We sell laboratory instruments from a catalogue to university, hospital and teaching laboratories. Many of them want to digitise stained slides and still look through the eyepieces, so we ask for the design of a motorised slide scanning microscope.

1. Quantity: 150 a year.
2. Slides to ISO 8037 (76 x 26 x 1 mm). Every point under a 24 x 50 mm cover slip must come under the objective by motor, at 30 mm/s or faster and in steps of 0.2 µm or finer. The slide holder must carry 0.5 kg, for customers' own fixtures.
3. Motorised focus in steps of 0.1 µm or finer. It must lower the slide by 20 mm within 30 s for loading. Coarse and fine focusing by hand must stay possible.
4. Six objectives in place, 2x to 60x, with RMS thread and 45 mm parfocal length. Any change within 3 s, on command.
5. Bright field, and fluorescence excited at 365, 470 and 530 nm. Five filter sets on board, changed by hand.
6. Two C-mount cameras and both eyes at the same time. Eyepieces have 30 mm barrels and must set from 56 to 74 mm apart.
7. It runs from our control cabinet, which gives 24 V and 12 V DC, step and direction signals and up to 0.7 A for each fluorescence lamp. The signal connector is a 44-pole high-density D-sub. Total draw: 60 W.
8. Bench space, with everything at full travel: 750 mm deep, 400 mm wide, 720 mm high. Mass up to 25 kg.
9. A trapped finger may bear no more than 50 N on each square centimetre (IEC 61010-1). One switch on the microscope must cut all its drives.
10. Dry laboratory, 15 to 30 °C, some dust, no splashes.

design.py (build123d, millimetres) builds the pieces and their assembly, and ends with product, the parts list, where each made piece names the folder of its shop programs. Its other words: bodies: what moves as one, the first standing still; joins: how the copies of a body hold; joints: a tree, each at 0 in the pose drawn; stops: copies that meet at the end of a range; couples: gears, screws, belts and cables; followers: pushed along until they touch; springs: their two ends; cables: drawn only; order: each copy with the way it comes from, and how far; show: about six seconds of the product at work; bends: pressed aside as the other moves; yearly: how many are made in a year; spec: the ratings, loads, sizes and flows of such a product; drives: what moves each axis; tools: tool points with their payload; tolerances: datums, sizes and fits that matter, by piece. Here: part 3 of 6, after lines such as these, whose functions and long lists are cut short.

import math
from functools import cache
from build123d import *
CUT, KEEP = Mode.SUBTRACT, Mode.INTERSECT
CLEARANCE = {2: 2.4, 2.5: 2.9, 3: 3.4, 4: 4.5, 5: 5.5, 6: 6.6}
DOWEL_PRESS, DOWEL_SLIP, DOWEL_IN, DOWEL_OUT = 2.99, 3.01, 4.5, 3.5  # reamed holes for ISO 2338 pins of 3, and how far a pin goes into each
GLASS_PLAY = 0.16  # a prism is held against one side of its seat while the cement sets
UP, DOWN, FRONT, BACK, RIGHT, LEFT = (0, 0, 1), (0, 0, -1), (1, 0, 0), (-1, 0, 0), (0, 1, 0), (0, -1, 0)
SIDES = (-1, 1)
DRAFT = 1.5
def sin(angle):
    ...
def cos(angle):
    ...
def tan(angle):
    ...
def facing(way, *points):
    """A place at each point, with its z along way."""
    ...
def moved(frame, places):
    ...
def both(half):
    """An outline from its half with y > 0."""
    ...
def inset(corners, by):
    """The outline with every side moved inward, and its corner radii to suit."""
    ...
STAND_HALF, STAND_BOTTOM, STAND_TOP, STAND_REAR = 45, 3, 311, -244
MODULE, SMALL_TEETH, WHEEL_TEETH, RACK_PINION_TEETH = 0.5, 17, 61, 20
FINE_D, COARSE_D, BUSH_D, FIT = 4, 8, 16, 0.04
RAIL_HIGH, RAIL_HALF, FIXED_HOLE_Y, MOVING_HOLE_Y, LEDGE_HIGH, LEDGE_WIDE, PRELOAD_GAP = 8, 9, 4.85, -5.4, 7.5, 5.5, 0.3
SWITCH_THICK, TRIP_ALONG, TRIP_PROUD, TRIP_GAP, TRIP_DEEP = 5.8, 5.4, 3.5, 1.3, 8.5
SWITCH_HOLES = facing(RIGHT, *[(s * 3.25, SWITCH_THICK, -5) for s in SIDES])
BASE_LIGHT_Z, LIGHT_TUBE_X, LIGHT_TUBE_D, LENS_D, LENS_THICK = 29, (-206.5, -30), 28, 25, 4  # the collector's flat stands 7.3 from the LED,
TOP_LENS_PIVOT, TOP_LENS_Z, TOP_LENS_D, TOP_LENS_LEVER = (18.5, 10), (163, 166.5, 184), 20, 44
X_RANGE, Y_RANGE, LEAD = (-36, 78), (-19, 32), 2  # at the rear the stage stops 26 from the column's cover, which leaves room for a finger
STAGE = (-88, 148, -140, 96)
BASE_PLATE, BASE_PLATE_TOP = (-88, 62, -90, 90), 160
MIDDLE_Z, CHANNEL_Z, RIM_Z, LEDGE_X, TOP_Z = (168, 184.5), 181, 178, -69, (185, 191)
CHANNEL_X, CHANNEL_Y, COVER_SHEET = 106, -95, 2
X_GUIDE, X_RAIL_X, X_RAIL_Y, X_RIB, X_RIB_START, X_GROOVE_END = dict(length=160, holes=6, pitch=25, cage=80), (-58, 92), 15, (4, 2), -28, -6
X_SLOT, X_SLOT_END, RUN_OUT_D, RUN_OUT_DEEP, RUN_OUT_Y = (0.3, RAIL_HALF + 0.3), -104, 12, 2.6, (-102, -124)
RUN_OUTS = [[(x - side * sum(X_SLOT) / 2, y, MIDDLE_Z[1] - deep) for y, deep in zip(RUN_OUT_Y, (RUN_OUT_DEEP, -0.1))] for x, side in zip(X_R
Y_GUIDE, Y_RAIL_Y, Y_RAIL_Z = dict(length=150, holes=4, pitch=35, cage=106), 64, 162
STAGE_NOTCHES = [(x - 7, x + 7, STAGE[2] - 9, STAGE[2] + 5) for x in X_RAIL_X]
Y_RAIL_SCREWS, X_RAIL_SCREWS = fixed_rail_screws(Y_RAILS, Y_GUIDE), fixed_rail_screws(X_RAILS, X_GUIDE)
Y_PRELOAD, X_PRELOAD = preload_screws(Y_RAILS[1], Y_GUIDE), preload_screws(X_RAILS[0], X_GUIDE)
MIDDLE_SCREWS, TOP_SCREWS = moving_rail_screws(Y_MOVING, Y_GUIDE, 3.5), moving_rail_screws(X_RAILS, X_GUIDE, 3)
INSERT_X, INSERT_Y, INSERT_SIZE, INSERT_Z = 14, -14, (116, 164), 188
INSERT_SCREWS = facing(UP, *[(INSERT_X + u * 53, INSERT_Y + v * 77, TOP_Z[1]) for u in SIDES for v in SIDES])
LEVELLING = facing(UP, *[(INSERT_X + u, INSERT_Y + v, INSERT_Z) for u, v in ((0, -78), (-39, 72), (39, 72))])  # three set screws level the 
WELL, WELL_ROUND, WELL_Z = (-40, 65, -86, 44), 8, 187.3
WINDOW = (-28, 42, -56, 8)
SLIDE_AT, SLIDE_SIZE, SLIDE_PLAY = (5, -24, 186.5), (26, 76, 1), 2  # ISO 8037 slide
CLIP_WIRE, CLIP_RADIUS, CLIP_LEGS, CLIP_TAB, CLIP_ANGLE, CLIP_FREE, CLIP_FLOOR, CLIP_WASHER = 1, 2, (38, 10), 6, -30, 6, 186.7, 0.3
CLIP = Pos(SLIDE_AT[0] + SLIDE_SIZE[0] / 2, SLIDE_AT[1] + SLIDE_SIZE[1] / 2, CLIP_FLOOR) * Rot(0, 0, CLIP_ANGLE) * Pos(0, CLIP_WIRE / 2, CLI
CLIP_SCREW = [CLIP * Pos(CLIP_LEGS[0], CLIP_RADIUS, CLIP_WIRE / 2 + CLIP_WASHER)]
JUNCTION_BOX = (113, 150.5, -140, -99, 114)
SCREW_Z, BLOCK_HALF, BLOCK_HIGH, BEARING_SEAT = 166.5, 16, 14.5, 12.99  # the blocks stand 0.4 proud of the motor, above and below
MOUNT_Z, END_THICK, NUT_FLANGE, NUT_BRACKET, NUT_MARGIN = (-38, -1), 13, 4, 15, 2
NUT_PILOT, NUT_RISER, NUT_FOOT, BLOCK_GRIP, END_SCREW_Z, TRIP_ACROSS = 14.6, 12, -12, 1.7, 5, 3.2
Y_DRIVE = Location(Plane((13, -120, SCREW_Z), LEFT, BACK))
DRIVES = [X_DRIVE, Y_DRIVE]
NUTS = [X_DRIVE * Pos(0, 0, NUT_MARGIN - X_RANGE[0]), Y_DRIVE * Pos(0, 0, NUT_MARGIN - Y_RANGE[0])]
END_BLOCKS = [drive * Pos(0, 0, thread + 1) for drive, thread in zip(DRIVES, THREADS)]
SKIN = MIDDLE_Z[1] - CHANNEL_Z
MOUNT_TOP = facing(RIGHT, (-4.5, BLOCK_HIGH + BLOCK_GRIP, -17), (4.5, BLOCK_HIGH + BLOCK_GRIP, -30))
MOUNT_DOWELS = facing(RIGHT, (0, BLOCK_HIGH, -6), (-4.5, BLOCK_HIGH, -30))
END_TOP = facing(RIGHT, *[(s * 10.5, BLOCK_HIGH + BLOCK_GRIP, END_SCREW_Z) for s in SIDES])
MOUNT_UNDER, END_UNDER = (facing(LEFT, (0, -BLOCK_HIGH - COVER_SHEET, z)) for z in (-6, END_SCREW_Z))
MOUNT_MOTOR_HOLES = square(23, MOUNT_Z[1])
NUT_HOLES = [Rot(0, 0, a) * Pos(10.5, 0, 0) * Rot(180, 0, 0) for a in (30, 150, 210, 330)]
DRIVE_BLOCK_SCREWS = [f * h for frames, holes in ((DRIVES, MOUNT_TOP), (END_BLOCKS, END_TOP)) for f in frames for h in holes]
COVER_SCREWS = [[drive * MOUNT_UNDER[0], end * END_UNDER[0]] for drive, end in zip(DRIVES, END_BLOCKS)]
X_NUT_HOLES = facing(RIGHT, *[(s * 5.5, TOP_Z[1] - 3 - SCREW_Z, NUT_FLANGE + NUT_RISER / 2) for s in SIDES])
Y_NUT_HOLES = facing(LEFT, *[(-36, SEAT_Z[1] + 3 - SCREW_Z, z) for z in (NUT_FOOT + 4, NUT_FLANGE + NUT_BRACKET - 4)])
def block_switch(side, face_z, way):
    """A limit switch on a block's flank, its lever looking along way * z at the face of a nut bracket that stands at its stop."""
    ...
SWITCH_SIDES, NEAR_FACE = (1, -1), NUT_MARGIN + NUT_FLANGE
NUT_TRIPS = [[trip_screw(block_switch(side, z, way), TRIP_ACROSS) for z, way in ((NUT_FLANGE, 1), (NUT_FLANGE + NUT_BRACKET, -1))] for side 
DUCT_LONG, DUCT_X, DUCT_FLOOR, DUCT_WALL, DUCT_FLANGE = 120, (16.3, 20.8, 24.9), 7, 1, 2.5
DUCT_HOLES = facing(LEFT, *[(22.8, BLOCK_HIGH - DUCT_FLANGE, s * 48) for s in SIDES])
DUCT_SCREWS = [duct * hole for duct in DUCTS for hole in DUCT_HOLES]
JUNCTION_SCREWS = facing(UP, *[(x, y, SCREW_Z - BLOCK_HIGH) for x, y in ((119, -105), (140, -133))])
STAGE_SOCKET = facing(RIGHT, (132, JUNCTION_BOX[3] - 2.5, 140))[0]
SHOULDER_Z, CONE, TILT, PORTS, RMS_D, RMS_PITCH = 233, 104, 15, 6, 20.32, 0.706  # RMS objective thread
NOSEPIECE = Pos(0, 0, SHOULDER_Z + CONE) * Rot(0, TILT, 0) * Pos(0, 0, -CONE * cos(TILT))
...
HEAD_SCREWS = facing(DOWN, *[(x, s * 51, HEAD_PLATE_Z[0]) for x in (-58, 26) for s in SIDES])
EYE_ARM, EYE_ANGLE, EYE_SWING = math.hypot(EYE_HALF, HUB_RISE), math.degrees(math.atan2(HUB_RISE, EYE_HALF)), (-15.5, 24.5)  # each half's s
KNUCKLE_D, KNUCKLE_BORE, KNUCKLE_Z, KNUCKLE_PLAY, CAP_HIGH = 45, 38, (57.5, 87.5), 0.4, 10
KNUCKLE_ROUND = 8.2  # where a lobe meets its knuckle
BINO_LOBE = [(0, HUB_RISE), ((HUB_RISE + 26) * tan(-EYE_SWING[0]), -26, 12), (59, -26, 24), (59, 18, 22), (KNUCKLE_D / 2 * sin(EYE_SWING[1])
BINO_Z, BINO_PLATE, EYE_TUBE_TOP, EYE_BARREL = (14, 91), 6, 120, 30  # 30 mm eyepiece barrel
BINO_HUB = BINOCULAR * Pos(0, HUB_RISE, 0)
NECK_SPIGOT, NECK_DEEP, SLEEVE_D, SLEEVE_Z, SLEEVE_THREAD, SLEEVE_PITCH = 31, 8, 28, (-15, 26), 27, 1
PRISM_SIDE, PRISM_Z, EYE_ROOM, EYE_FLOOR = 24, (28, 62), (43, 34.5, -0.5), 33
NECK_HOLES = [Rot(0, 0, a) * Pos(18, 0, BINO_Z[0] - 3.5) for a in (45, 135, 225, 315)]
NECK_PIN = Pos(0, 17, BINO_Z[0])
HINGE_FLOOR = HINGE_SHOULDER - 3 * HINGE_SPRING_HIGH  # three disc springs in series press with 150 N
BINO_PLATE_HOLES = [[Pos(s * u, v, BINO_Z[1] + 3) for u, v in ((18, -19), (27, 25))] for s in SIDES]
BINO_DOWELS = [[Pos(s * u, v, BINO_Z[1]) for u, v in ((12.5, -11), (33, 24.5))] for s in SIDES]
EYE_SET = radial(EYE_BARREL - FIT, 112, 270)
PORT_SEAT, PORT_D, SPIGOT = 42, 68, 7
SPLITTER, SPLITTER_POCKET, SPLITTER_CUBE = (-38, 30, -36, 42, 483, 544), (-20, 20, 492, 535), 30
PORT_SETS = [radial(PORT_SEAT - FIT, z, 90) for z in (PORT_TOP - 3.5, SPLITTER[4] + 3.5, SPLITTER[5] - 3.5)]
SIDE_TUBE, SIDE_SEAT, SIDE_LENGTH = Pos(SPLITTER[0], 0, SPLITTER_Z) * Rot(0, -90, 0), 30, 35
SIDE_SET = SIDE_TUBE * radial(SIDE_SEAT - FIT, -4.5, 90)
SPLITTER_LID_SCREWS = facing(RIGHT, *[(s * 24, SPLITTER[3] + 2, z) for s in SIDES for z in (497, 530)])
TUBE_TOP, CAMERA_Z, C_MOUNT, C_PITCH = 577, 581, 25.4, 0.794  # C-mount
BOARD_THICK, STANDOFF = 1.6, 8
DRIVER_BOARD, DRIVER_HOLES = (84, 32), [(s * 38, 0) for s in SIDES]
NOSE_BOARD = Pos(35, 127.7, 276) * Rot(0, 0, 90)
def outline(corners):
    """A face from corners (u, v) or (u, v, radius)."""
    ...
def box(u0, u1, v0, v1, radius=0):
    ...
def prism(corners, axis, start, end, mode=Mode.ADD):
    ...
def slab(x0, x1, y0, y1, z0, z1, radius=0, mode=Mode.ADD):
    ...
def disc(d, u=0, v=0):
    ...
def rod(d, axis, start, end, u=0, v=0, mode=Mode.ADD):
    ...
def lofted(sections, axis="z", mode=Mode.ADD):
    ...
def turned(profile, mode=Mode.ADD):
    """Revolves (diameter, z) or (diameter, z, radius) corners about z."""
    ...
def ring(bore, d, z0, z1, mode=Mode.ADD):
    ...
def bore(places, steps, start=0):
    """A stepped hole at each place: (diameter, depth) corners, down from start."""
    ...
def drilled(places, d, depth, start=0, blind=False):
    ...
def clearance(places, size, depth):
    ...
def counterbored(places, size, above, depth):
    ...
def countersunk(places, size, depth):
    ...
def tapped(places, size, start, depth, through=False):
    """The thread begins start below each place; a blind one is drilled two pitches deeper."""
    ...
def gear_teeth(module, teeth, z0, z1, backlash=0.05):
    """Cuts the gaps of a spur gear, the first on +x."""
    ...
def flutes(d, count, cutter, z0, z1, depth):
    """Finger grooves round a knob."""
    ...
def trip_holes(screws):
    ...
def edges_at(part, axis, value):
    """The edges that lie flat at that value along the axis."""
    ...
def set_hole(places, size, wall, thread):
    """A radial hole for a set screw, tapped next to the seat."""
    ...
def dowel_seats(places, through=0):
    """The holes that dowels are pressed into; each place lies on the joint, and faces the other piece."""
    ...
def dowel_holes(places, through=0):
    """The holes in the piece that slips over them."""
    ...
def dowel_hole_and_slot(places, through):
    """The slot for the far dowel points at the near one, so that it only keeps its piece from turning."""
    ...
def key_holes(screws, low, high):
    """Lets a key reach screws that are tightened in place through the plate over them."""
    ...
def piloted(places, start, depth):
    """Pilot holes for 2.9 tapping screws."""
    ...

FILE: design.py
@cache
def make_middle_plate():
    rear, front, left, right = STAGE
    nut_x, nut_y, _ = NUTS[0].position
    with BuildPart() as piece:
        slab(*STAGE, MIDDLE_Z[0], TOP_Z[1], 1)
        slab(LEDGE_X - 0.4, front, left, right, MIDDLE_Z[1], TOP_Z[1], mode=CUT)
        # channels for the two drives, and a pocket round the condenser's slot
        slab(rear, front, left, CHANNEL_Y, MIDDLE_Z[0], RIM_Z, mode=CUT)
        prism([(rear + 6, left + 2.5, 3.5), (front + 5, left + 2.5), (front + 5, right - 6), (CHANNEL_X, right - 6, 3.5), (CHANNEL_X, CHANNEL_Y), (rear + 6, CHANNEL_Y, 3.5)], "z", MIDDLE_Z[0], CHANNEL_Z, CUT)
        slab(-40, 76, -51, 51, MIDDLE_Z[0], 179, 9, CUT)
        slab(-Y_RANGE[1] - 15, 15 - Y_RANGE[0], -15, 15 + 2 * TOP_LENS_PIVOT[1], MIDDLE_Z[0], TOP_Z[1], 15, CUT)
        slab(nut_x - 11, nut_x + 11, nut_y + X_RANGE[0], nut_y + X_RANGE[1] + NUT_FLANGE + NUT_RISER + 1.5, CHANNEL_Z, MIDDLE_Z[1], 3.5, CUT)
        for x, side, gap in zip(X_RAIL_X, SIDES, (PRELOAD_GAP, 0)):
            slab(*sorted((x + side * (RAIL_HALF + gap), x - side * (RAIL_HALF + X_RIB[0] + 0.5))), X_GROOVE_END, right + 5, TOP_Z[0] - RAIL_HIGH, TOP_Z[1], 3.5, CUT)
            slab(*sorted(x - side * edge for edge in X_SLOT), X_SLOT_END, X_GROOVE_END + 9, TOP_Z[0] - RAIL_HIGH, TOP_Z[1], 3.5, CUT)
            slab(rear, front, *sorted((side * (Y_RAIL_Y - RAIL_HALF), side * (Y_RAIL_Y + RAIL_HALF + LEDGE_WIDE + 1.5))), MIDDLE_Z[0], Y_RAIL_Z + RAIL_HIGH, mode=CUT)
        for start, end in RUN_OUTS:
            r, way = RUN_OUT_D / 2, Vector(end) - Vector(start)
            cutter = Solid.revolve(Plane.XZ.location * outline([(0, -r), (r, -r, r), (r, way.length + r), (0, way.length + r)]), 360, Axis.Z)
            add(Plane(Vector(start) + Vector(0, 0, r), Vector(FRONT).cross(way), way).location * cutter, mode=CUT)
        for notch in STAGE_NOTCHES:
            slab(*notch, CHANNEL_Z - 1, MIDDLE_Z[1], 3.5, CUT)
        counterbored(MIDDLE_SCREWS, 3, 12, 3.5)
        key_holes(Y_RAIL_SCREWS[Y_GUIDE["holes"]:], *MIDDLE_Z)
        set_hole(X_PRELOAD, 3, X_RAIL_X[0] - RAIL_HALF - rear, 8)
        tapped(X_RAIL_SCREWS, 3, 4.6, 9, through=True)
        counterbored(DRIVE_BLOCK_SCREWS, 3, SKIN - BLOCK_GRIP, BLOCK_GRIP)
        dowel_holes([drive * dowel for drive in DRIVES for dowel in MOUNT_DOWELS], SKIN)
        tapped(DUCT_SCREWS, 2, DUCT_FLANGE, SKIN, through=True)
    return piece.part


def insert_outline(grow=0):
    return box(*[centre + s * (size / 2 + grow) for centre, size in zip((INSERT_X, INSERT_Y), INSERT_SIZE) for s in SIDES], 5 + grow)


@cache
def make_top_plate():
    (wide, high), reach = X_RIB, X_GUIDE["length"] / 2
    with BuildPart() as piece:
        slab(LEDGE_X, *STAGE[1:], *TOP_Z, 1)
        for x, side in zip(X_RAIL_X, SIDES):
            slab(*sorted((x - side * RAIL_HALF, x - side * (RAIL_HALF + wide))), X_RIB_START, X_RAIL_Y + reach, TOP_Z[0] - high, TOP_Z[0])
        prism(insert_outline(0.1), "z", INSERT_Z, TOP_Z[1], CUT)
        prism(inset(box(*WELL, WELL_ROUND), -2.5), "z", *TOP_Z, CUT)
        counterbored(TOP_SCREWS, 3, 3, 3)
        key_holes(X_RAIL_SCREWS[:X_GUIDE["holes"]], *TOP_Z)
        key_holes(moved(Pos(0, -X_RANGE[1]) * END_BLOCKS[0], END_TOP), *TOP_Z)
        counterbored(moved(NUTS[0], X_NUT_HOLES), 3, 3, 3)
        tapped(INSERT_SCREWS, 3, 3, 3, through=True)
    return piece.part


@cache
def make_slide_insert():
    (x, y, z), (wide, long, _) = SLIDE_AT, SLIDE_SIZE
    rear, left = x - wide / 2, y - long / 2
    with BuildPart() as piece:
        prism(insert_outline(), "z", INSERT_Z, TOP_Z[1])
        prism(inset(box(*WELL, WELL_ROUND), -2), "z", TOP_Z[0], INSERT_Z)
        slab(*WELL, WELL_Z, TOP_Z[1], WELL_ROUND, CUT)
        slab(rear, rear + wide + SLIDE_PLAY, left, left + long + SLIDE_PLAY, z, WELL_Z, 1.6, CUT)  # ISO 8037 slide
        rod(4, "z", z, WELL_Z, rear + 0.5, left + 0.5, CUT)  # frees the slide's corner
        recess = box(-CLIP_TAB - 3, CLIP_LEGS[0] + 5, -5.5, 2 * CLIP_RADIUS + CLIP_WIRE / 2, 1.6)  # the clip's short leg bears on its wall
        extrude(CLIP * Pos(0, 0, -CLIP_WIRE / 2) * outline(recess), WELL_Z - CLIP_FLOOR, dir=UP, mode=CUT)
        slab(*WINDOW, *TOP_Z, 3.5, CUT)
        countersunk(INSERT_SCREWS, 3, 3)
        tapped(LEVELLING, 3, INSERT_Z - TOP_Z[1], TOP_Z[1] - INSERT_Z, through=True)
        tapped(CLIP_SCREW, 2, CLIP_WIRE + CLIP_WASHER, CLIP_FLOOR - TOP_Z[0], through=True)
    return piece.part


@cache
def make_slide_clip():  # a hairpin, bent CLIP_FREE degrees wider than it sits
    (long, short), across = CLIP_LEGS, 2 * CLIP_RADIUS
    with BuildPart() as piece:
        with BuildLine():
            Line((-CLIP_TAB, 0), (long, 0))
            TangentArc((long, 0), (long, across), tangent=(1, 0))
            Line((long, across), (long - short, across))
        with BuildSketch(Plane.YZ.offset(-CLIP_TAB)):
            Circle(CLIP_WIRE / 2)
        sweep()
    return piece.part

@cache
def make_motor_mount():
    with BuildPart() as piece:
        slab(-BLOCK_HALF, BLOCK_HALF, -BLOCK_HIGH, BLOCK_HIGH, *MOUNT_Z)
        prism(box(-8.75, 8.75, MOUNT_Z[0] + 4.5, -11, 3.2), "y", -BLOCK_HIGH, 8.75, CUT)
        bore(facing(DOWN, (0, 0, MOUNT_Z[0])), [(22.05, 0), (22.05, 2.5), (17, 2.5), (17, 27), (BEARING_SEAT, 27), (BEARING_SEAT, 37)])  # NEMA 11
        drilled(MOUNT_MOTOR_HOLES, 3.3, MOUNT_Z[1] - MOUNT_Z[0])
        tapped(MOUNT_TOP, 3, BLOCK_GRIP, BLOCK_HIGH - 8.5, through=True)
        dowel_seats(MOUNT_DOWELS[:1])
        dowel_seats(MOUNT_DOWELS[1:], BLOCK_HIGH - 8.5)
        tapped(MOUNT_UNDER, 3, COVER_SHEET, 5.3)
        tapped([block_switch(s, NEAR_FACE, 1) * hole for s in SIDES for hole in SWITCH_HOLES], 2, SWITCH_THICK, 5)
    return piece.part


@cache
def make_end_block():
    with BuildPart() as piece:
        slab(-BLOCK_HALF, BLOCK_HALF, -BLOCK_HIGH, BLOCK_HIGH, 0, END_THICK, 1)
        rod(BEARING_SEAT, "z", 0, END_THICK, mode=CUT)
        tapped(END_TOP, 3, BLOCK_GRIP, 7.5)
        tapped(END_UNDER, 3, COVER_SHEET, 5.3)
        tapped([block_switch(s, 0, -1) * hole for s in SIDES for hole in SWITCH_HOLES], 2, SWITCH_THICK, 5)
    return piece.part


def nut_seat():
    end = NUT_FLANGE + NUT_BRACKET
    bore(facing(UP, (0, 0, end)), [(16, 0), (16, 2), (NUT_PILOT, 2), (NUT_PILOT, NUT_BRACKET)])
    tapped(NUT_HOLES, 3, NUT_FLANGE, 7.5)


@cache
def make_x_nut_bracket():
    end, rise = NUT_FLANGE + NUT_BRACKET, TOP_Z[0] - SCREW_Z
    with BuildPart() as piece:
        prism([(-14, -11), (22, -11), (22, 5), (14, 5, 3.2), (14, 11), (10, 11, 3.2), (10, rise), (-10, rise), (-10, 11, 3.2), (-14, 11)], "z", NUT_FLANGE, end)
        slab(-14, 14, 11, rise, NUT_FLANGE + NUT_RISER, end, mode=CUT)
        nut_seat()
        trip_holes(NUT_TRIPS[0])
        tapped(X_NUT_HOLES, 3, 3, 8)
    return piece.part


@cache
def make_y_nut_bracket():
    end, foot = NUT_FLANGE + NUT_BRACKET, BASE_PLATE_TOP - SCREW_Z
    with BuildPart() as piece:
        prism([(14, 11), (14, -11), (-24.5, -11), (-24.5, foot, 3.2), (-41, foot), (-41, 0.5), (-24.5, 0.5, 3.2), (-22, 5), (-14, 5, 3.2), (-14, 11)], "z", NUT_FLANGE, end)
        slab(-41, -31, foot, 0.5, NUT_FOOT, NUT_FLANGE)
        nut_seat()
        trip_holes(NUT_TRIPS[1])
        tapped(Y_NUT_HOLES, 3, 4, 7.5, through=True)
    return piece.part


@cache
def make_lead_duct():
    (inner, outer, edge), wall, under = DUCT_X, DUCT_WALL, BLOCK_HIGH - DUCT_FLANGE
    with BuildPart() as piece:
        prism([(inner, BLOCK_HIGH), (inner, DUCT_FLOOR, 1), (outer, DUCT_FLOOR, 1), (outer, under), (edge, under), (edge, BLOCK_HIGH), (outer - wall, BLOCK_HIGH),
               (outer - wall, DUCT_FLOOR + wall, 0.5), (inner + wall, DUCT_FLOOR + wall, 0.5), (inner + wall, BLOCK_HIGH)], "z", -DUCT_LONG / 2, DUCT_LONG / 2)
        clearance(DUCT_HOLES, 2, DUCT_FLANGE)
    return piece.part


def angle_cover(outer, inner, top):
    """The section of a bent cover: a floor from inner to outer, and a wall up to top."""
    t, floor, way = COVER_SHEET, SCREW_Z - BLOCK_HIGH, math.copysign(1, outer - inner)
    return [(inner, floor - t), (outer, floor - t, 2 * t), (outer, top), (outer - way * t, top), (outer - way * t, floor, t), (inner, floor)]


@cache
def make_x_drive_cover():
    with BuildPart() as piece:
        prism(angle_cover(JUNCTION_BOX[1], JUNCTION_BOX[0], TOP_Z[1]), "y", STAGE[2] + 2.3, STAGE[3])
        slab(JUNCTION_BOX[0] - 5, 134, -128, -114, 140, 160, 3, CUT)  # for the leads
        clearance(COVER_SCREWS[0], 3, COVER_SHEET)
        countersunk(JUNCTION_SCREWS, 3, COVER_SHEET)
    return piece.part


@cache
def make_y_drive_cover():
    with BuildPart() as piece:
        prism(angle_cover(STAGE[2], Y_DRIVE.position.Y + BLOCK_HALF, RIM_Z - 0.3), "x", -80, JUNCTION_BOX[0] - 0.4)
        clearance(COVER_SCREWS[1], 3, COVER_SHEET)
    return piece.part


@cache
def make_junction_box():
    x0, x1, y0, y1, bottom = JUNCTION_BOX
    top = SCREW_Z - BLOCK_HIGH - COVER_SHEET
    with BuildPart() as piece:
        slab(x0, x1, y0, y1, bottom, top, 1)
        slab(x0, x1, y0, y0 + 2, top - 1, RIM_Z - 0.7, 0.9)
        slab(x0 + BOX_WALL, x1 - BOX_WALL, y0 + BOX_WALL, y1 - BOX_WALL, bottom + BOX_WALL, top, 2, CUT)
        slab(x0, x0 + BOX_WALL, -127, -115, top - 8, top, mode=CUT)  # for the leads
        for place in JUNCTION_SCREWS:
            rod(10, "z", bottom, top, place.position.X, place.position.Y)
        drilled(JUNCTION_SCREWS, 4, 6, COVER_SHEET)
        drilled([STAGE_SOCKET], 12.3, BOX_WALL + 1, -BOX_WALL - 0.5)
    return piece.part


# ---------------------------------------------------------------- Nosepiece

def dimples(places):
    """Seats for a plunger's 2.5 ball."""
    bore(places, [(2.3, 0), (0, 1.15)])


@cache
def make_nosepiece_turret():
    tip, (low, top), spigot_d = MODULE * (TURRET_TEETH + 2), TURRET_Z, CLICK_RING[0] + CLICK_PRESS
    cone = lambda d: (d / 2 - CONE * sin(TILT)) * tan(TILT) - 1
    with BuildPart() as piece:
        turned([(HUB_BORE, low), (2 * (CONE * sin(TILT) + (low + 1) / tan(TILT)), low), (tip, cone(tip)), (tip, CLICK_Z[0]), (spigot_d, CLICK_Z[0]), (spigot_d, top - 0.3), (spigot_d - 0.6, top), (HUB_BORE, top)])
        bore(PORT_PLACES, [(24.5, 3), (24.5, 0), (RMS_D, 0), (RMS_D, -16)])
        drilled([Pos(*HALL_SENSOR.position.to_tuple()[:2], top)], 3.1, 2)
        gear_teeth(MODULE, TURRET_TEETH, low, CLICK_Z[0])
    return piece.part


@cache
def make_click_ring(stock=0):  # stock lies on the faces that are ground
    (bore_d, d), (under, top), half = CLICK_RING, CLICK_Z, CLICK_VEE / 2
    vee = Solid.extrude(Plane.YZ.offset(bore_d / 2 - 1).location * outline([(0, top - half), (2 * half, top + half), (-2 * half, top + half)]), (d - bore_d, 0, 0))
    with BuildPart() as piece:
        turned([(bore_d + 0.6 + 2 * stock, under - stock), (d, under - stock), (d, top + stock), (bore_d - 2 * stock, top + stock), (bore_d - 2 * stock, under + 0.3 + stock)])
        with Locations(*[Rot(0, 0, angle) for angle in CLICK_ANGLES]):
            add(vee, mode=CUT)
    return piece.part


def leaf_plan(grow=0):
    """The click spring laid flat, from its bend."""
    tip, half = LEAF_TIP + grow, LEAF_WIDE / 2 + grow
    return both([(-LEAF_ARM - tip, tip, tip - 0.5), (2 - LEAF_ARM, tip), (10 - LEAF_ARM, half), (LEAF_ROOT + grow, half, 2.5 + grow)])


@cache
def make_click_spring():  # drawn as it sits; the free spring is bent LEAF_FREE degrees further
    t, far, shift = LEAF_THICK, LEAF_ARM + LEAF_TIP + 1, LEAF_THICK * tan(LEAF_ANGLE / 2)
    with BuildPart() as piece:
        prism([(LEAF_ROOT, 0), (LEAF_ROOT, t), (-shift, t, 5 * t), (-far, t - (far - shift) * tan(LEAF_ANGLE)), (-far, -far * tan(LEAF_ANGLE)), (0, 0, 4 * t)], "y", -LEAF_WIDE, LEAF_WIDE)
        prism(leaf_plan(), "z", -5, 5, KEEP)
        drilled([Rot(0, -LEAF_ANGLE, 0) * Pos(-LEAF_ARM, 0, t)], CLICK_HOLE, t + 2, -1)
        clearance(LEAF_HOLES, 3, t)
    return piece.part


@cache
def make_nosepiece_pinion():
    tip = MODULE * (NOSE_PINION_TEETH + 2)
    with BuildPart() as piece:
        turned([(5.6, 0), (12, 0), (12, 7.2), (tip, 7.2), (tip, 12), (5, 12), (5, 0.3)])
        gear_teeth(MODULE, NOSE_PINION_TEETH, 7.2, 12)
        set_hole([NOSE_PINION_SET], 3, 3.5, 3.5)
    return piece.part


@cache
def make_nosepiece_cover():
    (under, top), motor = NOSE_COVER_Z, NOSE_MOTOR.position.Y
    with BuildPart() as piece:
        rod(NOSE_COVER_D, "z", 8, top)
        slab(-16, 16, 0, motor + 16, under, top, 3)
        rod(NOSE_COVER_D - 3.6, "z", 8, under, mode=CUT)
        slab(-17, 17, 30, motor, 8, under, mode=CUT)
        rod(10.4, "z", TURRET_Z[1] + 1, under)
        rod(21, "z", under, top, 22.5, 0, CUT)
        rod(22.05, "z", under, top, 0, motor, CUT)  # NEMA 11
        counterbored(NOSE_MOTOR_HOLES, 2.5, 3.2, 5)
        counterbored(NOSE_COVER_HOLES, 3, 3.2, 5)
        rod(NOSE_BOSS_D, "z", top, top + NOSE_BOSS_HIGH)
        rod(NOSE_SCREW["d"], "z", TURRET_Z[1], NOSE_PILOT_END, mode=CUT)  # reamed in line with the thread: it centres the turret's shoulder screw
        tapped(facing(DOWN, (0, 0, NOSE_PILOT_END)), NOSE_SCREW["size"], 0, top + NOSE_BOSS_HIGH - NOSE_PILOT_END, through=True)
        dowel_holes(NOSE_COVER_DOWELS, top - under)
        extrude(LEAF * Pos(0, 0, LEAF_THICK) * outline(leaf_plan(0.6)), LEAF_SEAT - 8, dir=DOWN, mode=CUT)
        tapped(moved(LEAF, LEAF_HOLES), 3, LEAF_THICK, top - LEAF_SEAT, through=True)
        tapped([Pos(*HALL_SENSOR.position.to_tuple()[:2], top)], 4, 0, top - under, through=True)
    return piece.part


@cache
def make_nosepiece_wedge():
    with BuildPart() as piece:
        prism(both([(NOSE_PLATE[0], 22, 2), (22, 22, 22)]), "z", 240, NOSE_PLATE_Z[0])
        split(bisect_by=Plane(NOSEPIECE * Pos(0, 0, NOSE_COVER_Z[1])), keep=Keep.TOP)
        rod(20, "z", 240, NOSE_PLATE_Z[0], mode=CUT)
        tapped(WEDGE_SCREWS, 4, 8, 9.5)
        drilled([NOSEPIECE * Pos(0, 0, NOSE_COVER_Z[1]) * Rot(180, 0, 0)], NOSE_BOSS_D + 2 * NOSE_BOSS_ROOM, NOSE_BOSS_HIGH + NOSE_BOSS_ROOM)
        dowel_seats(WEDGE_DOWELS + moved(NOSEPIECE, NOSE_COVER_DOWELS))
        tapped(moved(NOSEPIECE, NOSE_COVER_HOLES), 3, 5, 6.5)
    return piece.part


@cache
def make_nosepiece_plate():
    rear, front, left, right = NOSE_PLATE
    with BuildPart() as piece:
        slab(*NOSE_PLATE, *NOSE_PLATE_Z, 3)
        slab(rear, front, -right, right, NOSE_PLATE_Z[1], ARM_UNDER, 3)
        slab(rear + 6, front - 6, left + 6, -right - 6, NOSE_PLATE_Z[0], NOSE_PLATE_Z[1] - 2.5, 6.5, CUT)
        rod(22, "z", NOSE_PLATE_Z[0], ARM_UNDER, mode=CUT)
        drilled(facing(LEFT, (22, left, 283)), 4.5, 7)
        drilled(facing(FRONT, (front, -42, sum(NOSE_PLATE_Z) / 2)), 7, 2, blind=True)
        counterbored(WEDGE_SCREWS, 4, 10, 8)
        tapped(NOSE_PLATE_SCREWS, 4, 8, 9.5)
        dowel_holes(WEDGE_DOWELS)
        dowel_seats(NOSE_PLATE_DOWELS)
        tapped(BEAM_SCREWS, 3, 10, 7.5)
    return piece.part


@cache
def make_drive_beam():
    left, right = BEAM_Y
    with BuildPart() as piece:
        prism([(left, 279, 1), (left + 20, 281), (36, 269, 3), (right, DRIVE_BOX[4]), (right, BEAM_TOP), (left, BEAM_TOP, 1)], "x", *BEAM_X)
        counterbored(BEAM_SCREWS, 3, 6, 10)
        tapped(DRIVE_BOX_SCREWS, 3, 4, 7.5)
        tapped(BEAM_TOP_SCREWS, 3, 0, 7.5)
    return piece.part


@cache
def make_drive_box():
    x0, x1, y0, y1, z0, z1 = DRIVE_BOX
    w, board_z = BOX_WALL, NOSE_BOARD.position.Z
    with BuildPart() as piece:
        prism(box(x0, x1, z0, z1, 1.5), "y", y0, y1)
        prism(box(x0 + w, x1 - w, z0 + w, z1 - w), "y", y0 + 4, y1, CUT)
        slab(x0 + 1.7, x1 - 1.7, y1 - DRIVER_BOARD[0] - 0.6, y1, board_z, board_z + BOARD_THICK + 0.3, mode=CUT)  # the board slides in
        for place in BOX_LID_SCREWS:
            rod(7, "y", y1 - 10, y1, place.position.X, place.position.Z)
        # the cowl round the motor
        slab(-40, BEAM_X[0] - 0.3, 46, y0 + w, z0 - 3, ARM_UNDER + 3, 4)
        slab(-40 + w, BEAM_X[0] - 0.3 - w, 40, y0, z0 - 3, ARM_UNDER + 3 - w, mode=CUT)
        prism(box(x0 + w, x1 - w, z0 + w, z1 - w), "y", y0 + 4, y1 - 10, CUT)
        rod(9, "y", y0 - 1, y0 + 5, 27, 285, CUT)  # for the leads
        drilled([NOSE_SOCKET], 12.2, w + 1, -w - 0.5)
        clearance(DRIVE_BOX_SCREWS, 3, 4)
        piloted(BOX_LID_SCREWS, 2, 9)
    return piece.part


@cache
def make_drive_box_lid():
    x0, x1, _, y1, z0, z1 = DRIVE_BOX
    with BuildPart() as piece:
        prism(box(x0, x1, z0, z1, 1.5), "y", y1, y1 + 2)
        clearance(BOX_LID_SCREWS, 3, 2)
    return piece.part


# ---------------------------------------------------------------- Illuminator

@cache
def make_arm():
    with BuildPart() as piece:
        prism([(ARM_REAR, STAND_TOP), (ARM_NOSE, STAND_TOP, 8), (ARM_NOSE, ARM_UNDER), (ARM_FRONT, ARM_UNDER), (ARM_FRONT, BODY_Z[0]), (ARM_REAR, BODY_Z[0])], "y", -STAND_HALF, STAND_HALF)
        prism(both([(ARM_REAR, STAND_HALF, 2), (ARM_FRONT, STAND_HALF, 12)]), "z", ARM_UNDER, BODY_Z[0], KEEP)
        slab(BODY_REAR + 11, ARM_REAR + 2, -37, 37, BODY_Z[0], BODY_Z[0] + 3, 2)  # closes the body's tail
        rod(24, "z", ARM_UNDER, BODY_Z[0], mode=CUT)
        clearance(ARM_BOLTS, 5, 6)
        countersunk(BODY_SCREWS[:-2] + moved(FIELD_STOP, STOP_HOLES), 3, 6)
        counterbored(BODY_SCREWS[-2:] + moved(RELAY_STAND, RELAY_HOLES), 3, STAND_TOP - ARM_UNDER, 6)
        dowel_hole_and_slot(ARM_DOWELS, BODY_Z[0] - STAND_TOP)
        dowel_holes(NOSE_PLATE_DOWELS)
        counterbored(NOSE_PLATE_SCREWS, 4, 15, 8)
        tapped(TURRET_BASE_SCREWS, 3, 3, 6.5)
    return piece.part


def drafted(plan, z0, z1, wall=0):
    """Sections of a wall that leans in with the draft from the illuminator's underside."""
    return [(z, inset(plan, wall + (z - BODY_Z[0]) * tan(DRAFT))) for z in (z0, z1)]


def illuminator_plan(rear):
    return both([(rear, *BODY_PLAN[0][1:]), *BODY_PLAN[1:]])


@cache
def illuminator_skin(stock=0):
    """The body's outside, over length at both ends; stock lies on its underside."""
    with BuildPart() as skin:
        lofted(drafted(illuminator_plan(BODY_REAR - 4.5), BODY_Z[0] - stock, BODY_Z[1]))
        fillet(edges_at(skin, "z", BODY_Z[1]), 2)
    return skin.part


@cache
def illuminator_room():
    bottom, roof = BODY_Z[0], BODY_Z[1] - BODY_WALL
    with BuildPart() as room:
        lofted(drafted(illuminator_plan(BODY_REAR + 4), bottom - 5, roof, BODY_WALL))
        fillet(edges_at(room, "z", roof), 1.5)
        for place in BODY_SCREWS:
            x, y, _ = place.position
            slab(x - 5, x + 5, *sorted((y - math.copysign(4.5, y), 2 * y)), bottom - 6, bottom + 12, 3, CUT)
        for slider in SLIDERS:  # pads for the detents
            with Locations((slider.position.X, 0, roof - 5)):
                Cone(5, 6, 10, mode=CUT)
    return room.part


def slider_slot(place, grow):
    x, _, z = place.position
    return box(x - SLIDER_THICK / 2 - grow, x + SLIDER_THICK / 2 + grow, z - SLIDER_HIGH / 2 - grow, z + SLIDER_HIGH / 2 + grow, 3 + grow)


def slider_seat(place):
    x, _, z = place.position
    return box(x - 8, x + 8, z - 23, z + 23, 3.5)


@cache
def make_illuminator_body():
    top = BODY_Z[1]
    with BuildPart() as piece:
        add(illuminator_skin())
        add(illuminator_room(), mode=CUT)
        slab(BODY_REAR, SEAM_X, -80, 80, *BODY_Z, mode=KEEP)
        rod(COLLAR_SEAT, "x", BODY_REAR, BODY_REAR + 14, 0, LIGHT_Z, CUT)
        rod(40, "z", top - 10, top, mode=CUT)
        for slider in SLIDERS:
            prism(slider_slot(slider, 0.1), "y", -50, -30, CUT)
            prism(slider_slot(slider, 0.1), "y", 30, 50, CUT)
            for side in SIDES:
                prism(slider_seat(slider), "y", *sorted((side * SLIDER_SEAT, side * 50)), CUT)
        prism(slider_slot(SLOT_BLANK, 0.1), "y", -50, -30, CUT)
        for side in SIDES:
            slab(BODY_REAR - 10, TOP_STEP_END, *sorted((side * TOP_STEP_Y, side * (TOP_STEP_Y + TOP_STEP_WIDE))), top - TOP_STEP_DEEP, top, TOP_STEP_WIDE / 2, CUT)
        tapped(BODY_SCREWS, 3, 6, 7.5)
        tapped(SEAT_SCREWS, 3, HEAD_PLATE_Z[0] - top, BODY_WALL, through=True)
        tapped([Pos(*WHEEL_PLUNGER.position.to_tuple()[:2], top)], 4, 0, BODY_WALL, through=True)
        bore([Pos(slider.position.X, 0, top) for slider in SLIDERS], [(4.5, 0), (4.5, 6), (4, 6), (4, 16)])
        drilled([Pos(*bolt.position.to_tuple()[:2], top) for bolt in ARM_BOLTS], 10, BODY_WALL + 1)
        for place, wall in zip(COLLAR_SETS, (20, 10)):
            set_hole([place], 4, wall, 10)
        drilled(moved(ANALYSER_BLANK, BLANK_PEGS), 4, 3.5, blind=True)
    return piece.part


@cache
def make_relay_stand():
    with BuildPart() as piece:
        prism(box(-19, 19, BODY_Z[0] - LIGHT_Z, 19, 1), "x", -4, 4)
        rod(RELAY_CLEAR, "x", -4, 4, mode=CUT)
        rod(RELAY_D + 0.1, "x", -2, 4, mode=CUT)
        tapped(RELAY_HOLES, 3, 6, 7.5)
    return piece.part


@cache
def make_field_stop():
    with BuildPart() as piece:
        prism(box(-19, 19, BODY_Z[0] - LIGHT_Z, 19, 1), "x", -0.5, 7.5)
        rod(FIELD_STOP_D, "x", -0.5, 7.5, mode=CUT)
        rod(RELAY_CLEAR, "x", 0.5, 7.5, mode=CUT)
        tapped(STOP_HOLES, 3, 6, 7.5)
    return piece.part


@cache
def make_filter_slider():
    with BuildPart() as piece:
        prism(slider_slot(Pos(), 0), "y", -SLIDER_SEAT - SLIDER_TANG, SLIDER_STOP[0].position.Y + 5)
        for y in (0, SLIDER_TRAVEL):
            rod(LENS_D - 3, "x", -4, 4, y, 0, CUT)
            dimples([Pos(0, y, SLIDER_HIGH / 2)])
        rod(LENS_D + 0.1, "x", -2, 4, SLIDER_TRAVEL, 0, CUT)
        tapped(SLIDER_STOP, 3, 0, 7.5)
    return piece.part


@cache
def make_slider_grip():
    with BuildPart() as piece:
        prism(box(-7, 7, -20, 20, 3), "y", -SLIDER_SEAT - 15.5, -SLIDER_SEAT)
        fillet(edges_at(piece, "y", -SLIDER_SEAT - 15.5), 1)
        prism(slider_slot(Pos(), 0.1), "y", -SLIDER_SEAT - SLIDER_TANG, -SLIDER_SEAT, CUT)
        for side in SIDES:  # finger recesses
            prism(box(-SLIDER_SEAT - 13, -SLIDER_SEAT - 5, -11, 11, 2), "x", *sorted((side * 6, side * 7)), CUT)
    return piece.part


@cache
def make_slot_blank():  # both blanks are cemented in
    with BuildPart() as piece:
        prism(slider_slot(Pos(), 0), "y", -2, 5)
        prism(box(-2, 2, -15, 15, 1.5), "y", 1, 5, CUT)
    return piece.part


@cache
def make_analyser_blank():
    with BuildPart() as piece:
        slab(-18, 18, -7, 7, 0, 3, 2)
        for peg in BLANK_PEGS:
            rod(3.9, "z", -3, 0, peg.position.X)
    return piece.part


@cache
def make_turret_base():
    with BuildPart() as piece:
        prism(inset(both([(-30, BODY_PLAN[1][1] + 2 * tan(FLARE_ANGLE)), BODY_PLAN[2], *COVER_PLAN[1:3]]), BODY_WALL + 0.5), "z", BODY_Z[0], TURRET_FLOOR)
        rod(24, "z", BODY_Z[0], TURRET_FLOOR, mode=CUT)
        countersunk(TURRET_BASE_SCREWS + TURRET_COVER_SCREWS, 3, 3)
        countersunk(POST_SCREW, 4, 3)
    return piece.part


@cache
def make_turret_post():
    top = HUB_Z - 1
    with BuildPart() as piece:
        turned([(0, TURRET_FLOOR), (22, TURRET_FLOOR), (22, TURRET_FLOOR + 6), (16, TURRET_FLOOR + 9), (16, top - 3), (10.4, top - 1), (10.4, top), (0, top)])
        tapped([Pos(0, 0, top)], 6, 0, 11)
        tapped(facing(DOWN, (0, 0, TURRET_FLOOR)), 4, 0, 9)
    return piece.part


def cube_dovetail(top):
    """The section of a cube's dovetail, up to top."""
    foot = WHEEL_Z[0] - CUBE_DOVETAIL
    half = CUBE_NECK + (top - foot) / tan(60)
    return [(-CUBE_NECK, foot), (CUBE_NECK, foot), (half, top), (-half, top)]


@cache
def make_filter_wheel():
    (under, top), hub_top = WHEEL_Z, HUB_Z + HUB_HIGH
    groove = Solid.extrude(Plane.YZ.offset(-CUBE_SIDE / 2 - 5).location * outline(cube_dovetail(under)), (CUBE_SIDE + 10, 0, 0))
    with BuildPart() as piece:
        turned([(HUB_BORE, HUB_Z), (HUB_D, HUB_Z), (HUB_D, under), (WHEEL_D, under), (WHEEL_D, top), (22, top), (22, hub_top), (HUB_BORE, hub_top)])
        ring(*RIB_D, under - CUBE_DOVETAIL, under)
        with Locations(*CUBE_PLACES):
            add(groove, mode=CUT)
        flutes(WHEEL_D, 72, 3, under, top, 0.7)
        drilled(moved(Pos(0, 0, top), CUBE_PLACES), CUBE_BORE, top - under)
        tapped([cube * CUBE_SET for cube in CUBE_PLACES], 3, CUBE_SET.position.Z - top, top - under, through=True)
        dimples([Rot(0, 0, k * 360 / CUBES) * Pos(WHEEL_DETENT_R, 0, top) for k in range(CUBES)])
    return piece.part


@cache
def make_turret_cover():
    bottom, top = BODY_Z
    with BuildPart() as piece:
        lofted(drafted(COVER_PLAN, bottom, top))
        fillet(edges_at(piece, "z", top), 2)
        lofted(drafted(COVER_PLAN, TURRET_FLOOR, top - BOX_WALL, BOX_WALL), mode=CUT)
        prism(inset(COVER_PLAN, BODY_WALL + 0.2), "z", bottom, TURRET_FLOOR, CUT)
        slab(-20, SEAM_X + 0.4, -80, 80, bottom, top, mode=CUT)
        prism(box(74, 120, WHEEL_Z[0] - 1.5, WHEEL_Z[1] + 1.5, 2), "y", -80, 80, CUT)
        # the pane for the cubes' cards, and the arch under it
        with BuildPart(mode=CUT):
            prism(box(-32, 32, 327, 356, 2), "x", 80, 120)
            rod(130, "x", 80, 120, 0, bottom + 8 - 65)
            lofted(drafted(COVER_PLAN, bottom, top, 0.8), mode=CUT)
        drilled(facing(FRONT, (104, -39, 337)), 3, 14)
        for place in TURRET_COVER_SCREWS:
            x, y, _ = place.position
            rod(9, "z", TURRET_FLOOR, TURRET_FLOOR + 9, x, y)
            slab(x - 1, x + 2, *sorted((y, math.copysign(65, y))), TURRET_FLOOR, TURRET_FLOOR + 9)
        drilled(TURRET_COVER_SCREWS, 4, 9, 3)
    return piece.part


# ---------------------------------------------------------------- Lamphouse

@cache
def lamp_section():
    with BuildSketch() as section:
        add(outline(LAMP_PROFILE))
        add(outline(inset(LAMP_PROFILE, LAMP_WALL)), mode=CUT)
        with Locations(*LAMP_BOSSES):
            Circle(4.5)
    return section.sketch


@cache
def make_lamphouse_shell():
    with BuildPart() as piece:
        prism(lamp_section(), "y", -LAMP_HALF, LAMP_HALF)
        drilled(facing(FRONT, (LAMP_FRONT, 0, LIGHT_Z)), 24, LAMP_WALL)
        drilled(COLLAR_SCREWS, CLEARANCE[4], LAMP_WALL, 14)
        tapped(LAMP_SCREWS[0] + LAMP_SCREWS[1], 3, LAMP_SHEET, 7)
    return piece.part


def lamp_side(side):
    """A side plate with its screw holes, still without vents; returns its span along y."""
    span = sorted((side * LAMP_HALF, side * (LAMP_HALF + LAMP_SHEET)))
    prism(LAMP_PROFILE, "y", *span)
    countersunk(LAMP_SCREWS[side > 0], 3, LAMP_SHEET)
    return span


def chevron(x, z, half, rise):
    return [(x - half, z + rise, 0.8), (x, z, 2), (x + half, z + rise, 0.8), (x + half, z + rise + 3.2, 0.8), (x, z + 3.2, 2), (x - half, z + rise + 3.2, 0.8)]


@cache
def make_left_lamp_plate():
    with BuildPart() as piece:
        span = lamp_side(-1)
        for k in range(VENT_ROWS):
            prism(chevron(VENT_X, VENT_Z + k * VENT_PITCH - 6, 20, 6), "y", *span, CUT)
        drilled([LAMP_SOCKET], 12.2, LAMP_SHEET + 2, -LAMP_SHEET - 1)
    return piece.part


@cache
def make_right_lamp_plate():
    with BuildPart() as piece:
        span = lamp_side(1)
        for k in range(8):
            prism(chevron(FAN.position.X, FAN.position.Z - 26 + k * VENT_PITCH, 19, 6), "y", *span, CUT)
        countersunk(FAN_SCREWS, 3, LAMP_SHEET)
    return piece.part


@cache
def make_lamp_collar():
    back, seat = LAMP_FRONT - BODY_REAR, COLLAR_SEAT - FIT
    with BuildPart() as piece:
        turned([(40, back), (COLLAR_D, back), (COLLAR_D, -2), (COLLAR_D - 4, 0), (seat, 0), (seat, 9), (seat - 2, 10), (RELAY_D + 0.1, 10),
                (RELAY_D + 0.1, COLLAR_LENS_Z), (RELAY_CLEAR, COLLAR_LENS_Z), (RELAY_CLEAR, 0), (40, 0)])
        counterbored(moved(COLLAR_AXIS.inverse(), COLLAR_SCREWS), 4, 46, 14)
    return piece.part

@cache
def make_led_chassis():
    rear, front = CHASSIS_X
    with BuildPart() as piece:
        prism([(rear, 322, 1), (front, 322, 1), (front, 394), (front - 16, 410), (rear, 410, 1)], "y", -27, 27)
        prism(box(DICHROIC_X - 12, DICHROIC_X + 12, LIGHT_Z - 12, 425, 6.2), "y", HOLDER_Y[0], 27, CUT)
        bore(facing(BACK, *[(rear, 0, z) for z in CHANNEL_HEIGHTS]), [(20.5, 0), (20.5, LED_LENS_X - rear), (17, LED_LENS_X - rear), (17, 19)])
        drilled(facing(FRONT, (front, 0, LIGHT_Z)), 17, 7)
        for z in CHANNEL_HEIGHTS:  # for the leads
            drilled(facing(RIGHT, (rear + 4, 27, z)), 3, 18)
        tapped(COLLAR_SCREWS, 4, 18, 9)
        tapped(SPREADER_SCREWS, 3, SPREADER_THICK, 7.5)
        clearance(MIRROR_HOLDER_SCREWS, 3, HOLDER_Y[0] + 27)
    return piece.part


@cache
def make_mirror_holder():  # it fits the chassis's pocket, and its slots set the mirrors at 45 degrees
    half, thick = 12 - FIT / 2, MIRROR_SIZE[2] + 0.05
    with BuildPart() as piece:
        prism(box(DICHROIC_X - half, DICHROIC_X + half, CHANNEL_HEIGHTS[0] - 11.5, CHANNEL_HEIGHTS[-1] + 11.5, 6.5), "y", *HOLDER_Y)
        with Locations(*MIRRORS):
            Box(40, MIRROR_SIZE[1], thick, mode=CUT)
        tapped(MIRROR_HOLDER_SCREWS, 3, HOLDER_Y[0] + 27, HOLDER_Y[1] - HOLDER_Y[0], through=True)
    return piece.part


@cache
def make_heat_spreader():
    with BuildPart() as piece:
        prism(box(-52, SINK_HALF, 330, 410, 3), "x", SPREADER_BACK, CHASSIS_X[0])
        countersunk(SPREADER_SCREWS, 3, SPREADER_THICK)
        clearance(SINK_SCREWS, 3, SPREADER_THICK)
    return piece.part


@cache
def sink_section():
    low, high = SINK_Z
    with BuildSketch() as section:
        add(outline(box(SPREADER_BACK - 7, SPREADER_BACK, low, high)))
        for z in range(low, high, 8):
            add(outline(box(SPREADER_BACK - SINK_DEEP, SPREADER_BACK - 7, z, z + 2)))
    return section.sketch


@cache
def make_lamp_heat_sink():
    with BuildPart() as piece:
        prism(sink_section(), "y", -SINK_HALF, SINK_HALF)
        tapped(SINK_SCREWS, 3, SPREADER_THICK, 7, through=True)
    return piece.part


# ---------------------------------------------------------------- Head

@cache
def make_head_seat():
    with BuildPart() as piece:
        top = HEAD_PLATE_Z[0]
        turned([(SEAT_BORE, BODY_Z[1]), (SEAT_D, BODY_Z[1]), (SEAT_D, top), (SEAT_BORE + 1, top), (SEAT_BORE, top - 0.5)])
        countersunk(SEAT_SCREWS, 3, 7)
        set_hole(HEAD_SETS, 4, 11, 11)
    return piece.part


@cache
def make_head_dovetail():
    d, (under, top), pilot = SEAT_BORE - FIT, HEAD_PLATE_Z, RING_SPIGOT - FIT
    with BuildPart() as piece:
        turned([(28, RING_FOOT), (d - 0.6, RING_FOOT), (d, RING_FOOT + 0.3), (d, RING_LIP), (RING_NECK, RING_LIP + (d - RING_NECK) / 2), (RING_NECK, under), (pilot, under),
                (pilot, top - 0.8), (pilot - 1, top - 0.3), (30.1, top - 0.3), (30.1, under - 2), (28, under - 2)])
        countersunk(RING_SCREWS, 3, under - RING_FOOT)
    return piece.part


@cache
def make_prism_seat():  # two lands, two cheeks and a stop place the head's prism, and leave its reflecting foot free
    rear, front, half, top = PRISM_X[0] - 5, 30, PRISM_HALF + 7, PRISM_FOOT + 6
    with BuildPart() as piece:
        slab(rear, front, -half, half, HEAD_PLATE_Z[1], PRISM_FOOT)
        slab(rear, PRISM_X[0], -10, 10, PRISM_FOOT, top)
        for side in SIDES:
            slab(-15, front, *sorted((side * (PRISM_HALF + GLASS_PLAY / 2), side * half)), PRISM_FOOT, top)
        slab(PRISM_X[0] + 3, front + 9, 3 - PRISM_HALF, PRISM_HALF - 3, PRISM_FOOT - 0.5, PRISM_FOOT, 6.2, CUT)
        rod(28, "z", HEAD_PLATE_Z[1], PRISM_FOOT, mode=CUT)
        tapped(RING_SCREWS, 3, HEAD_PLATE_Z[1] - RING_FOOT, 8.5)
    return piece.part


@cache
def head_skin(wall=0, stock=0):
    """The head's outside, or with a wall the room in it; stock lies on the faces that are machined."""
    with BuildPart() as skin:
        lofted([(z - 0.01 * bool(wall), inset(plan, wall) if wall else plan) for z, plan in HEAD_PLANS])
        prism(inset(HEAD_SIDE, wall)[1:-1] + [(110, 380), (-84 + wall, 380)] if wall else HEAD_SIDE, "y", -70, 70, KEEP)
        if wall:
            with Locations((0, 0, 451)):
                Cone(PORT_D / 2 - 7, PORT_D / 2 - 8, 24)
        else:
            turned([(0, 448), (PORT_D + 1.4, 448), (PORT_D - 2 * stock * tan(DRAFT), PORT_TOP + stock), (0, PORT_TOP + stock)])
        split(bisect_by=Plane(BINOCULAR * Pos(0, 0, stock - 1.4 * wall)), keep=Keep.BOTTOM)
    return skin.part


@cache
def head_room(stock=0):
    """The core's room, less four lugs for the head plate."""
    with BuildPart() as room:
        add(head_skin(HEAD_WALL))
        for place in HEAD_SCREWS:
            x, y, _ = place.position
            slab(x - 5, x + 5, *sorted((y - math.copysign(5, y), 2 * y)), HEAD_PLATE_Z[1] - stock, HEAD_PLATE_Z[1] + 11, 3, CUT)
    return room.part


@cache
def make_head_housing():
    with BuildPart() as piece:
        add(head_skin())
        add(head_room(), mode=CUT)
        prism(HEAD_REBATE, "z", HEAD_SKIRT - 1, HEAD_PLATE_Z[1], CUT)
        drilled([Pos(0, 0, PORT_TOP)], PORT_SEAT, 11)
        drilled([BINO_HUB], NECK_SPIGOT, NECK_DEEP)
        tapped(moved(BINO_HUB, NECK_HOLES), 2.5, BINO_Z[0] - 3.5, 7.5, through=True)
        tapped(HEAD_SCREWS, 3, 6, 7.5)
        set_hole(PORT_SETS[:1], 3, 13.3, 10)
        drilled(facing(LEFT, (-3, -61, 414)), 4, 2.5, blind=True)
    return piece.part


@cache
def make_head_plate():
    with BuildPart() as piece:
        prism(inset(HEAD_REBATE, 0.15), "z", *HEAD_PLATE_Z)
        rod(RING_SPIGOT, "z", *HEAD_PLATE_Z, mode=CUT)
        clearance(RING_SCREWS, 3, HEAD_PLATE_Z[1] - RING_FOOT)
        countersunk(HEAD_SCREWS, 3, 6)
    return piece.part


@cache
def make_binocular_neck():
    rear, d = BINO_Z[0], NECK_SPIGOT - FIT
    with BuildPart() as piece:
        turned([(SLEEVE_D, -NECK_DEEP), (d - 0.6, -NECK_DEEP), (d, 0.3 - NECK_DEEP), (d, 0), (KNUCKLE_D - 1, 0), (KNUCKLE_D - 1, rear), (SLEEVE_D + 0.6, rear), (SLEEVE_D, rear - 0.3)])
        counterbored(NECK_HOLES, 2.5, 3.5, rear - 3.5)
        drilled([NECK_PIN], DOWEL_PRESS, 6, blind=True)
    return piece.part


@cache
def make_hinge_sleeve():  # pressed into the left shell, it turns in the neck over 22
    (start, end), journal, seat = SLEEVE_Z, SLEEVE_D - FIT, SLEEVE_D + 0.04
    with BuildPart() as piece:
        turned([(PRISM_SIDE, start), (SLEEVE_THREAD - 1.2, start), (SLEEVE_THREAD, start + 0.6), (SLEEVE_THREAD, -NECK_DEEP - 0.5), (journal, -NECK_DEEP), (journal, BINO_Z[0]),
                (seat, BINO_Z[0] + 0.2), (seat, end - 0.5), (seat - 1, end), (PRISM_SIDE, end)])
    return piece.part


@cache
def make_knuckle_bush():  # pressed into the right shell, it turns in the left one
    start, shoulder, end = PRISM_Z[0] + PRISM_SIDE + 0.5, KNUCKLE_Z[0] + KNUCKLE_PLAY, PRISM_Z[1] - 0.2
    journal, seat = KNUCKLE_BORE - FIT, SLEEVE_D + 0.04
    with BuildPart() as piece:
        turned([(PRISM_SIDE, start), (journal - 0.8, start), (journal, start + 0.4), (journal, shoulder), (seat, shoulder), (seat, end - 0.4), (seat - 0.8, end), (PRISM_SIDE, end)])
    return piece.part


def lobe(side):
    """One eye's outline; its two edges from the hinge meet the other's at the ends of the swing."""
    return [(side * u, *rest) for u, *rest in BINO_LOBE]


def eye_arm(side):
    """A place on the hinge, with its x toward that eye."""
    return Pos(0, HUB_RISE, 0) * Rot(0, 0, side * (90 - EYE_ANGLE) - 90)


def on_hinge(d, z0, z1, mode=Mode.ADD):
    rod(d, "z", z0, z1, 0, HUB_RISE, mode)


def eye_bevel(side):
    """The plane that cuts off a lobe's lower outer corner."""
    return Plane((side * 46, -13, BINO_Z[0] + 8), z_dir=(side * 0.6, -0.5, -0.62))


@cache
def lobe_section(side, own):
    """A lobe with its own knuckle, or cut back round the other's."""
    r = KNUCKLE_D / 2 + KNUCKLE_PLAY * (not own)
    below, above = [(side * r * sin(angle), HUB_RISE + r * cos(angle)) for angle in (180 + EYE_SWING[0], EYE_SWING[1] + 10)]
    with BuildSketch() as section:
        add(outline(lobe(side)))
        add(disc(2 * r, 0, HUB_RISE), mode=Mode.ADD if own else CUT)
        fillet(section.vertices().sort_by_distance(below)[0], KNUCKLE_ROUND)
        if not own:
            fillet(section.vertices().sort_by_distance(above)[0], 0.8)
    return section.sketch


def eye_shell(side, start, floor, end):
    """One half of the binocular, with its knuckle from start to end; the prism lies in a slot, on floor."""
    (rear, front), (d, u, v), half = BINO_Z, EYE_ROOM, PRISM_SIDE / 2 + 0.05
    for z0, z1 in ((rear, start), (start, end), (end, front)):
        if z1 > z0:
            prism(lobe_section(side, (z0, z1) == (start, end)), "z", z0, z1)
    split(bisect_by=eye_bevel(side), keep=Keep.BOTTOM)
    on_hinge(KNUCKLE_BORE, floor, front, CUT)
    prism(eye_arm(side) * outline(box(0, EYE_ARM + 2, -half, half, KNUCKLE_ROUND)), "z", floor, front, CUT)
    rod(d, "z", max(floor, EYE_FLOOR), front, side * u, v, CUT)
    tapped(BINO_PLATE_HOLES[side > 0], 3, 3, 8.5)
    dowel_seats(BINO_DOWELS[side > 0])


@cache
def make_left_eye_shell():
    rear, r = BINO_Z[0], NECK_PIN.position.Y
    spare = math.degrees(0.3 / r)
    with BuildPart() as piece:
        eye_shell(-1, rear, PRISM_Z[0], KNUCKLE_Z[0])
        on_hinge(SLEEVE_D, rear, SLEEVE_Z[1], CUT)
        on_hinge(PRISM_SIDE, rear, PRISM_Z[0], CUT)
        with BuildSketch(Plane((0, HUB_RISE, rear))):  # the neck's pin ends the swing in this groove
            SlotArc(Edge.make_circle(r, start_angle=90 + EYE_SWING[0] + spare, end_angle=90 + EYE_SWING[1] - spare), 3.6)
        extrude(amount=3.5, mode=CUT)
    return piece.part


@cache
def make_right_eye_shell():
    start = KNUCKLE_Z[0] + KNUCKLE_PLAY
    with BuildPart() as piece:
        eye_shell(1, start, PRISM_Z[1], KNUCKLE_Z[1] - 0.3)
        on_hinge(SLEEVE_D, start, PRISM_Z[1], CUT)
        rod(32, "z", EYE_FLOOR, PRISM_Z[1], 37.5, -2.5, CUT)  # saves weight
    return piece.part


def eye_seat(side):
    rod(34, "z", KNUCKLE_Z[1], BINO_Z[1] + BINO_PLATE, side * EYE_HALF, 0, CUT)
    counterbored(BINO_PLATE_HOLES[side > 0], 3, 3, 3)
    dowel_holes(BINO_DOWELS[side > 0])


@cache
def make_left_eye_plate():
    front = BINO_Z[1] + BINO_PLATE
    with BuildPart() as piece:
        prism(lobe(-1), "z", BINO_Z[1], front)
        on_hinge(22, BINO_Z[1], front, CUT)
        prism(box(-14.5, 14.5, HUB_RISE - 14.5, HUB_RISE + 20, 14.5), "z", front, front + CAP_HIGH)  # the hinge's cap
        bore([Pos(0, HUB_RISE, front + CAP_HIGH)], [(11, 0), (11, CAP_HIGH - HINGE_FLOOR), (5, CAP_HIGH - HINGE_FLOOR), (5, CAP_HIGH)])
        eye_seat(-1)
    return piece.part


@cache
def make_right_eye_plate():
    under, front = KNUCKLE_Z[1], BINO_Z[1] + BINO_PLATE
    with BuildPart() as piece:
        prism(lobe(1), "z", under, front)
        prism(Face(Wire.make_circle(80), [Wire.make_circle(KNUCKLE_D / 2)]).moved(Pos(0, HUB_RISE)), "z", under, BINO_Z[1], CUT)
        on_hinge(KNUCKLE_D, under, BINO_Z[1] - 0.3)  # closes the knuckle
        on_hinge(18, under, front)
        tapped([Pos(0, HUB_RISE, front)], 4, 0, front - under, through=True)
        eye_seat(1)
    return piece.part


@cache
def make_eyepiece_tube():
    start, front = BINO_Z[1] + 0.3, BINO_Z[1] + BINO_PLATE
    with BuildPart() as piece:
        turned([(EYE_BARREL, start), (33, start), (34 - FIT, start + 0.5), (34 - FIT, front), (42, front), (42, front + 5), (38, front + 8), (38, EYE_TUBE_TOP - 0.5), (37, EYE_TUBE_TOP),
                (EYE_BARREL + 1, EYE_TUBE_TOP), (EYE_BARREL, EYE_TUBE_TOP - 0.5)])
        set_hole([EYE_SET], 3, 4, 4)
    return piece.part


# ---------------------------------------------------------------- Camera adapter

def spigot(d, z, way):
    """Corners of a spigot, from its shoulder out."""
    return [(d - FIT, z), (d - FIT, z + way * (SPIGOT - 0.5)), (d - 1, z + way * SPIGOT)]


@cache
def make_port_ring():
    top = SPLITTER[4]
    with BuildPart() as piece:
        turned([(34, PORT_TOP - SPIGOT), *spigot(PORT_SEAT, PORT_TOP, -1)[::-1], (PORT_D - 5, PORT_TOP), (PORT_D - 5, top), *spigot(PORT_SEAT, top, 1), (34, top + SPIGOT)])
    return piece.part


@cache
def make_splitter_block():
    (x0, x1, y0, y1, z0, z1), half = SPLITTER, (SPLITTER_CUBE + GLASS_PLAY) / 2
    with BuildPart() as piece:
        slab(x0, x1, y0, y1, z0, z1, 1)
        prism(box(*SPLITTER_POCKET, 6.2), "y", 2 - SPLITTER_CUBE / 2, y1, CUT)
        prism(box(-half, half, *SPLITTER_POCKET[2:], 6.2), "y", -SPLITTER_CUBE / 2, 0, CUT)  # squares the cube
        drilled(facing(LEFT, *[(x0 + 3.5, y0, z) for z in (z0 + 5, z1 - 8)]), 3.4, 3.5, blind=True)
        prism([(x0 - 1, z1 + 1), (x0 - 1, z1 - 17), (x0 + 14, z1 - 4), (x0 + 34, z1 - 4), (x0 + 34, z1 + 1)], "y", y0, y0 + 1.5, CUT)
        for z, way in ((z0, DOWN), (z1, UP)):
            bore(facing(way, (0, 0, z)), [(PORT_SEAT, 0), (PORT_SEAT, SPIGOT + 0.5), (25, SPIGOT + 0.5), (25, 9)])
        bore([SIDE_TUBE], [(SIDE_SEAT, 0), (SIDE_SEAT, SPIGOT + 0.5), (22, SPIGOT + 0.5), (22, 18)])
        set_hole(PORT_SETS[1:], 3, 21, 10)
        set_hole([SIDE_SET], 3, 27, 10)
        tapped(SPLITTER_LID_SCREWS, 3, 2, 6)
    return piece.part


@cache
def make_splitter_lid():
    with BuildPart() as piece:
        prism(box(-29, 29, 490, 537, 3), "y", SPLITTER[3], SPLITTER[3] + 2)
        clearance(SPLITTER_LID_SCREWS, 3, 2)
    return piece.part


def c_mount(z):
    """Corners of a C-mount thread with its relief, from the shoulder out."""
    return [(C_MOUNT - 1.4, z), (C_MOUNT - 1.4, z + 1.3), (C_MOUNT, z + 1.3), (C_MOUNT, z + 3.5), (C_MOUNT - 1, z + 4)]
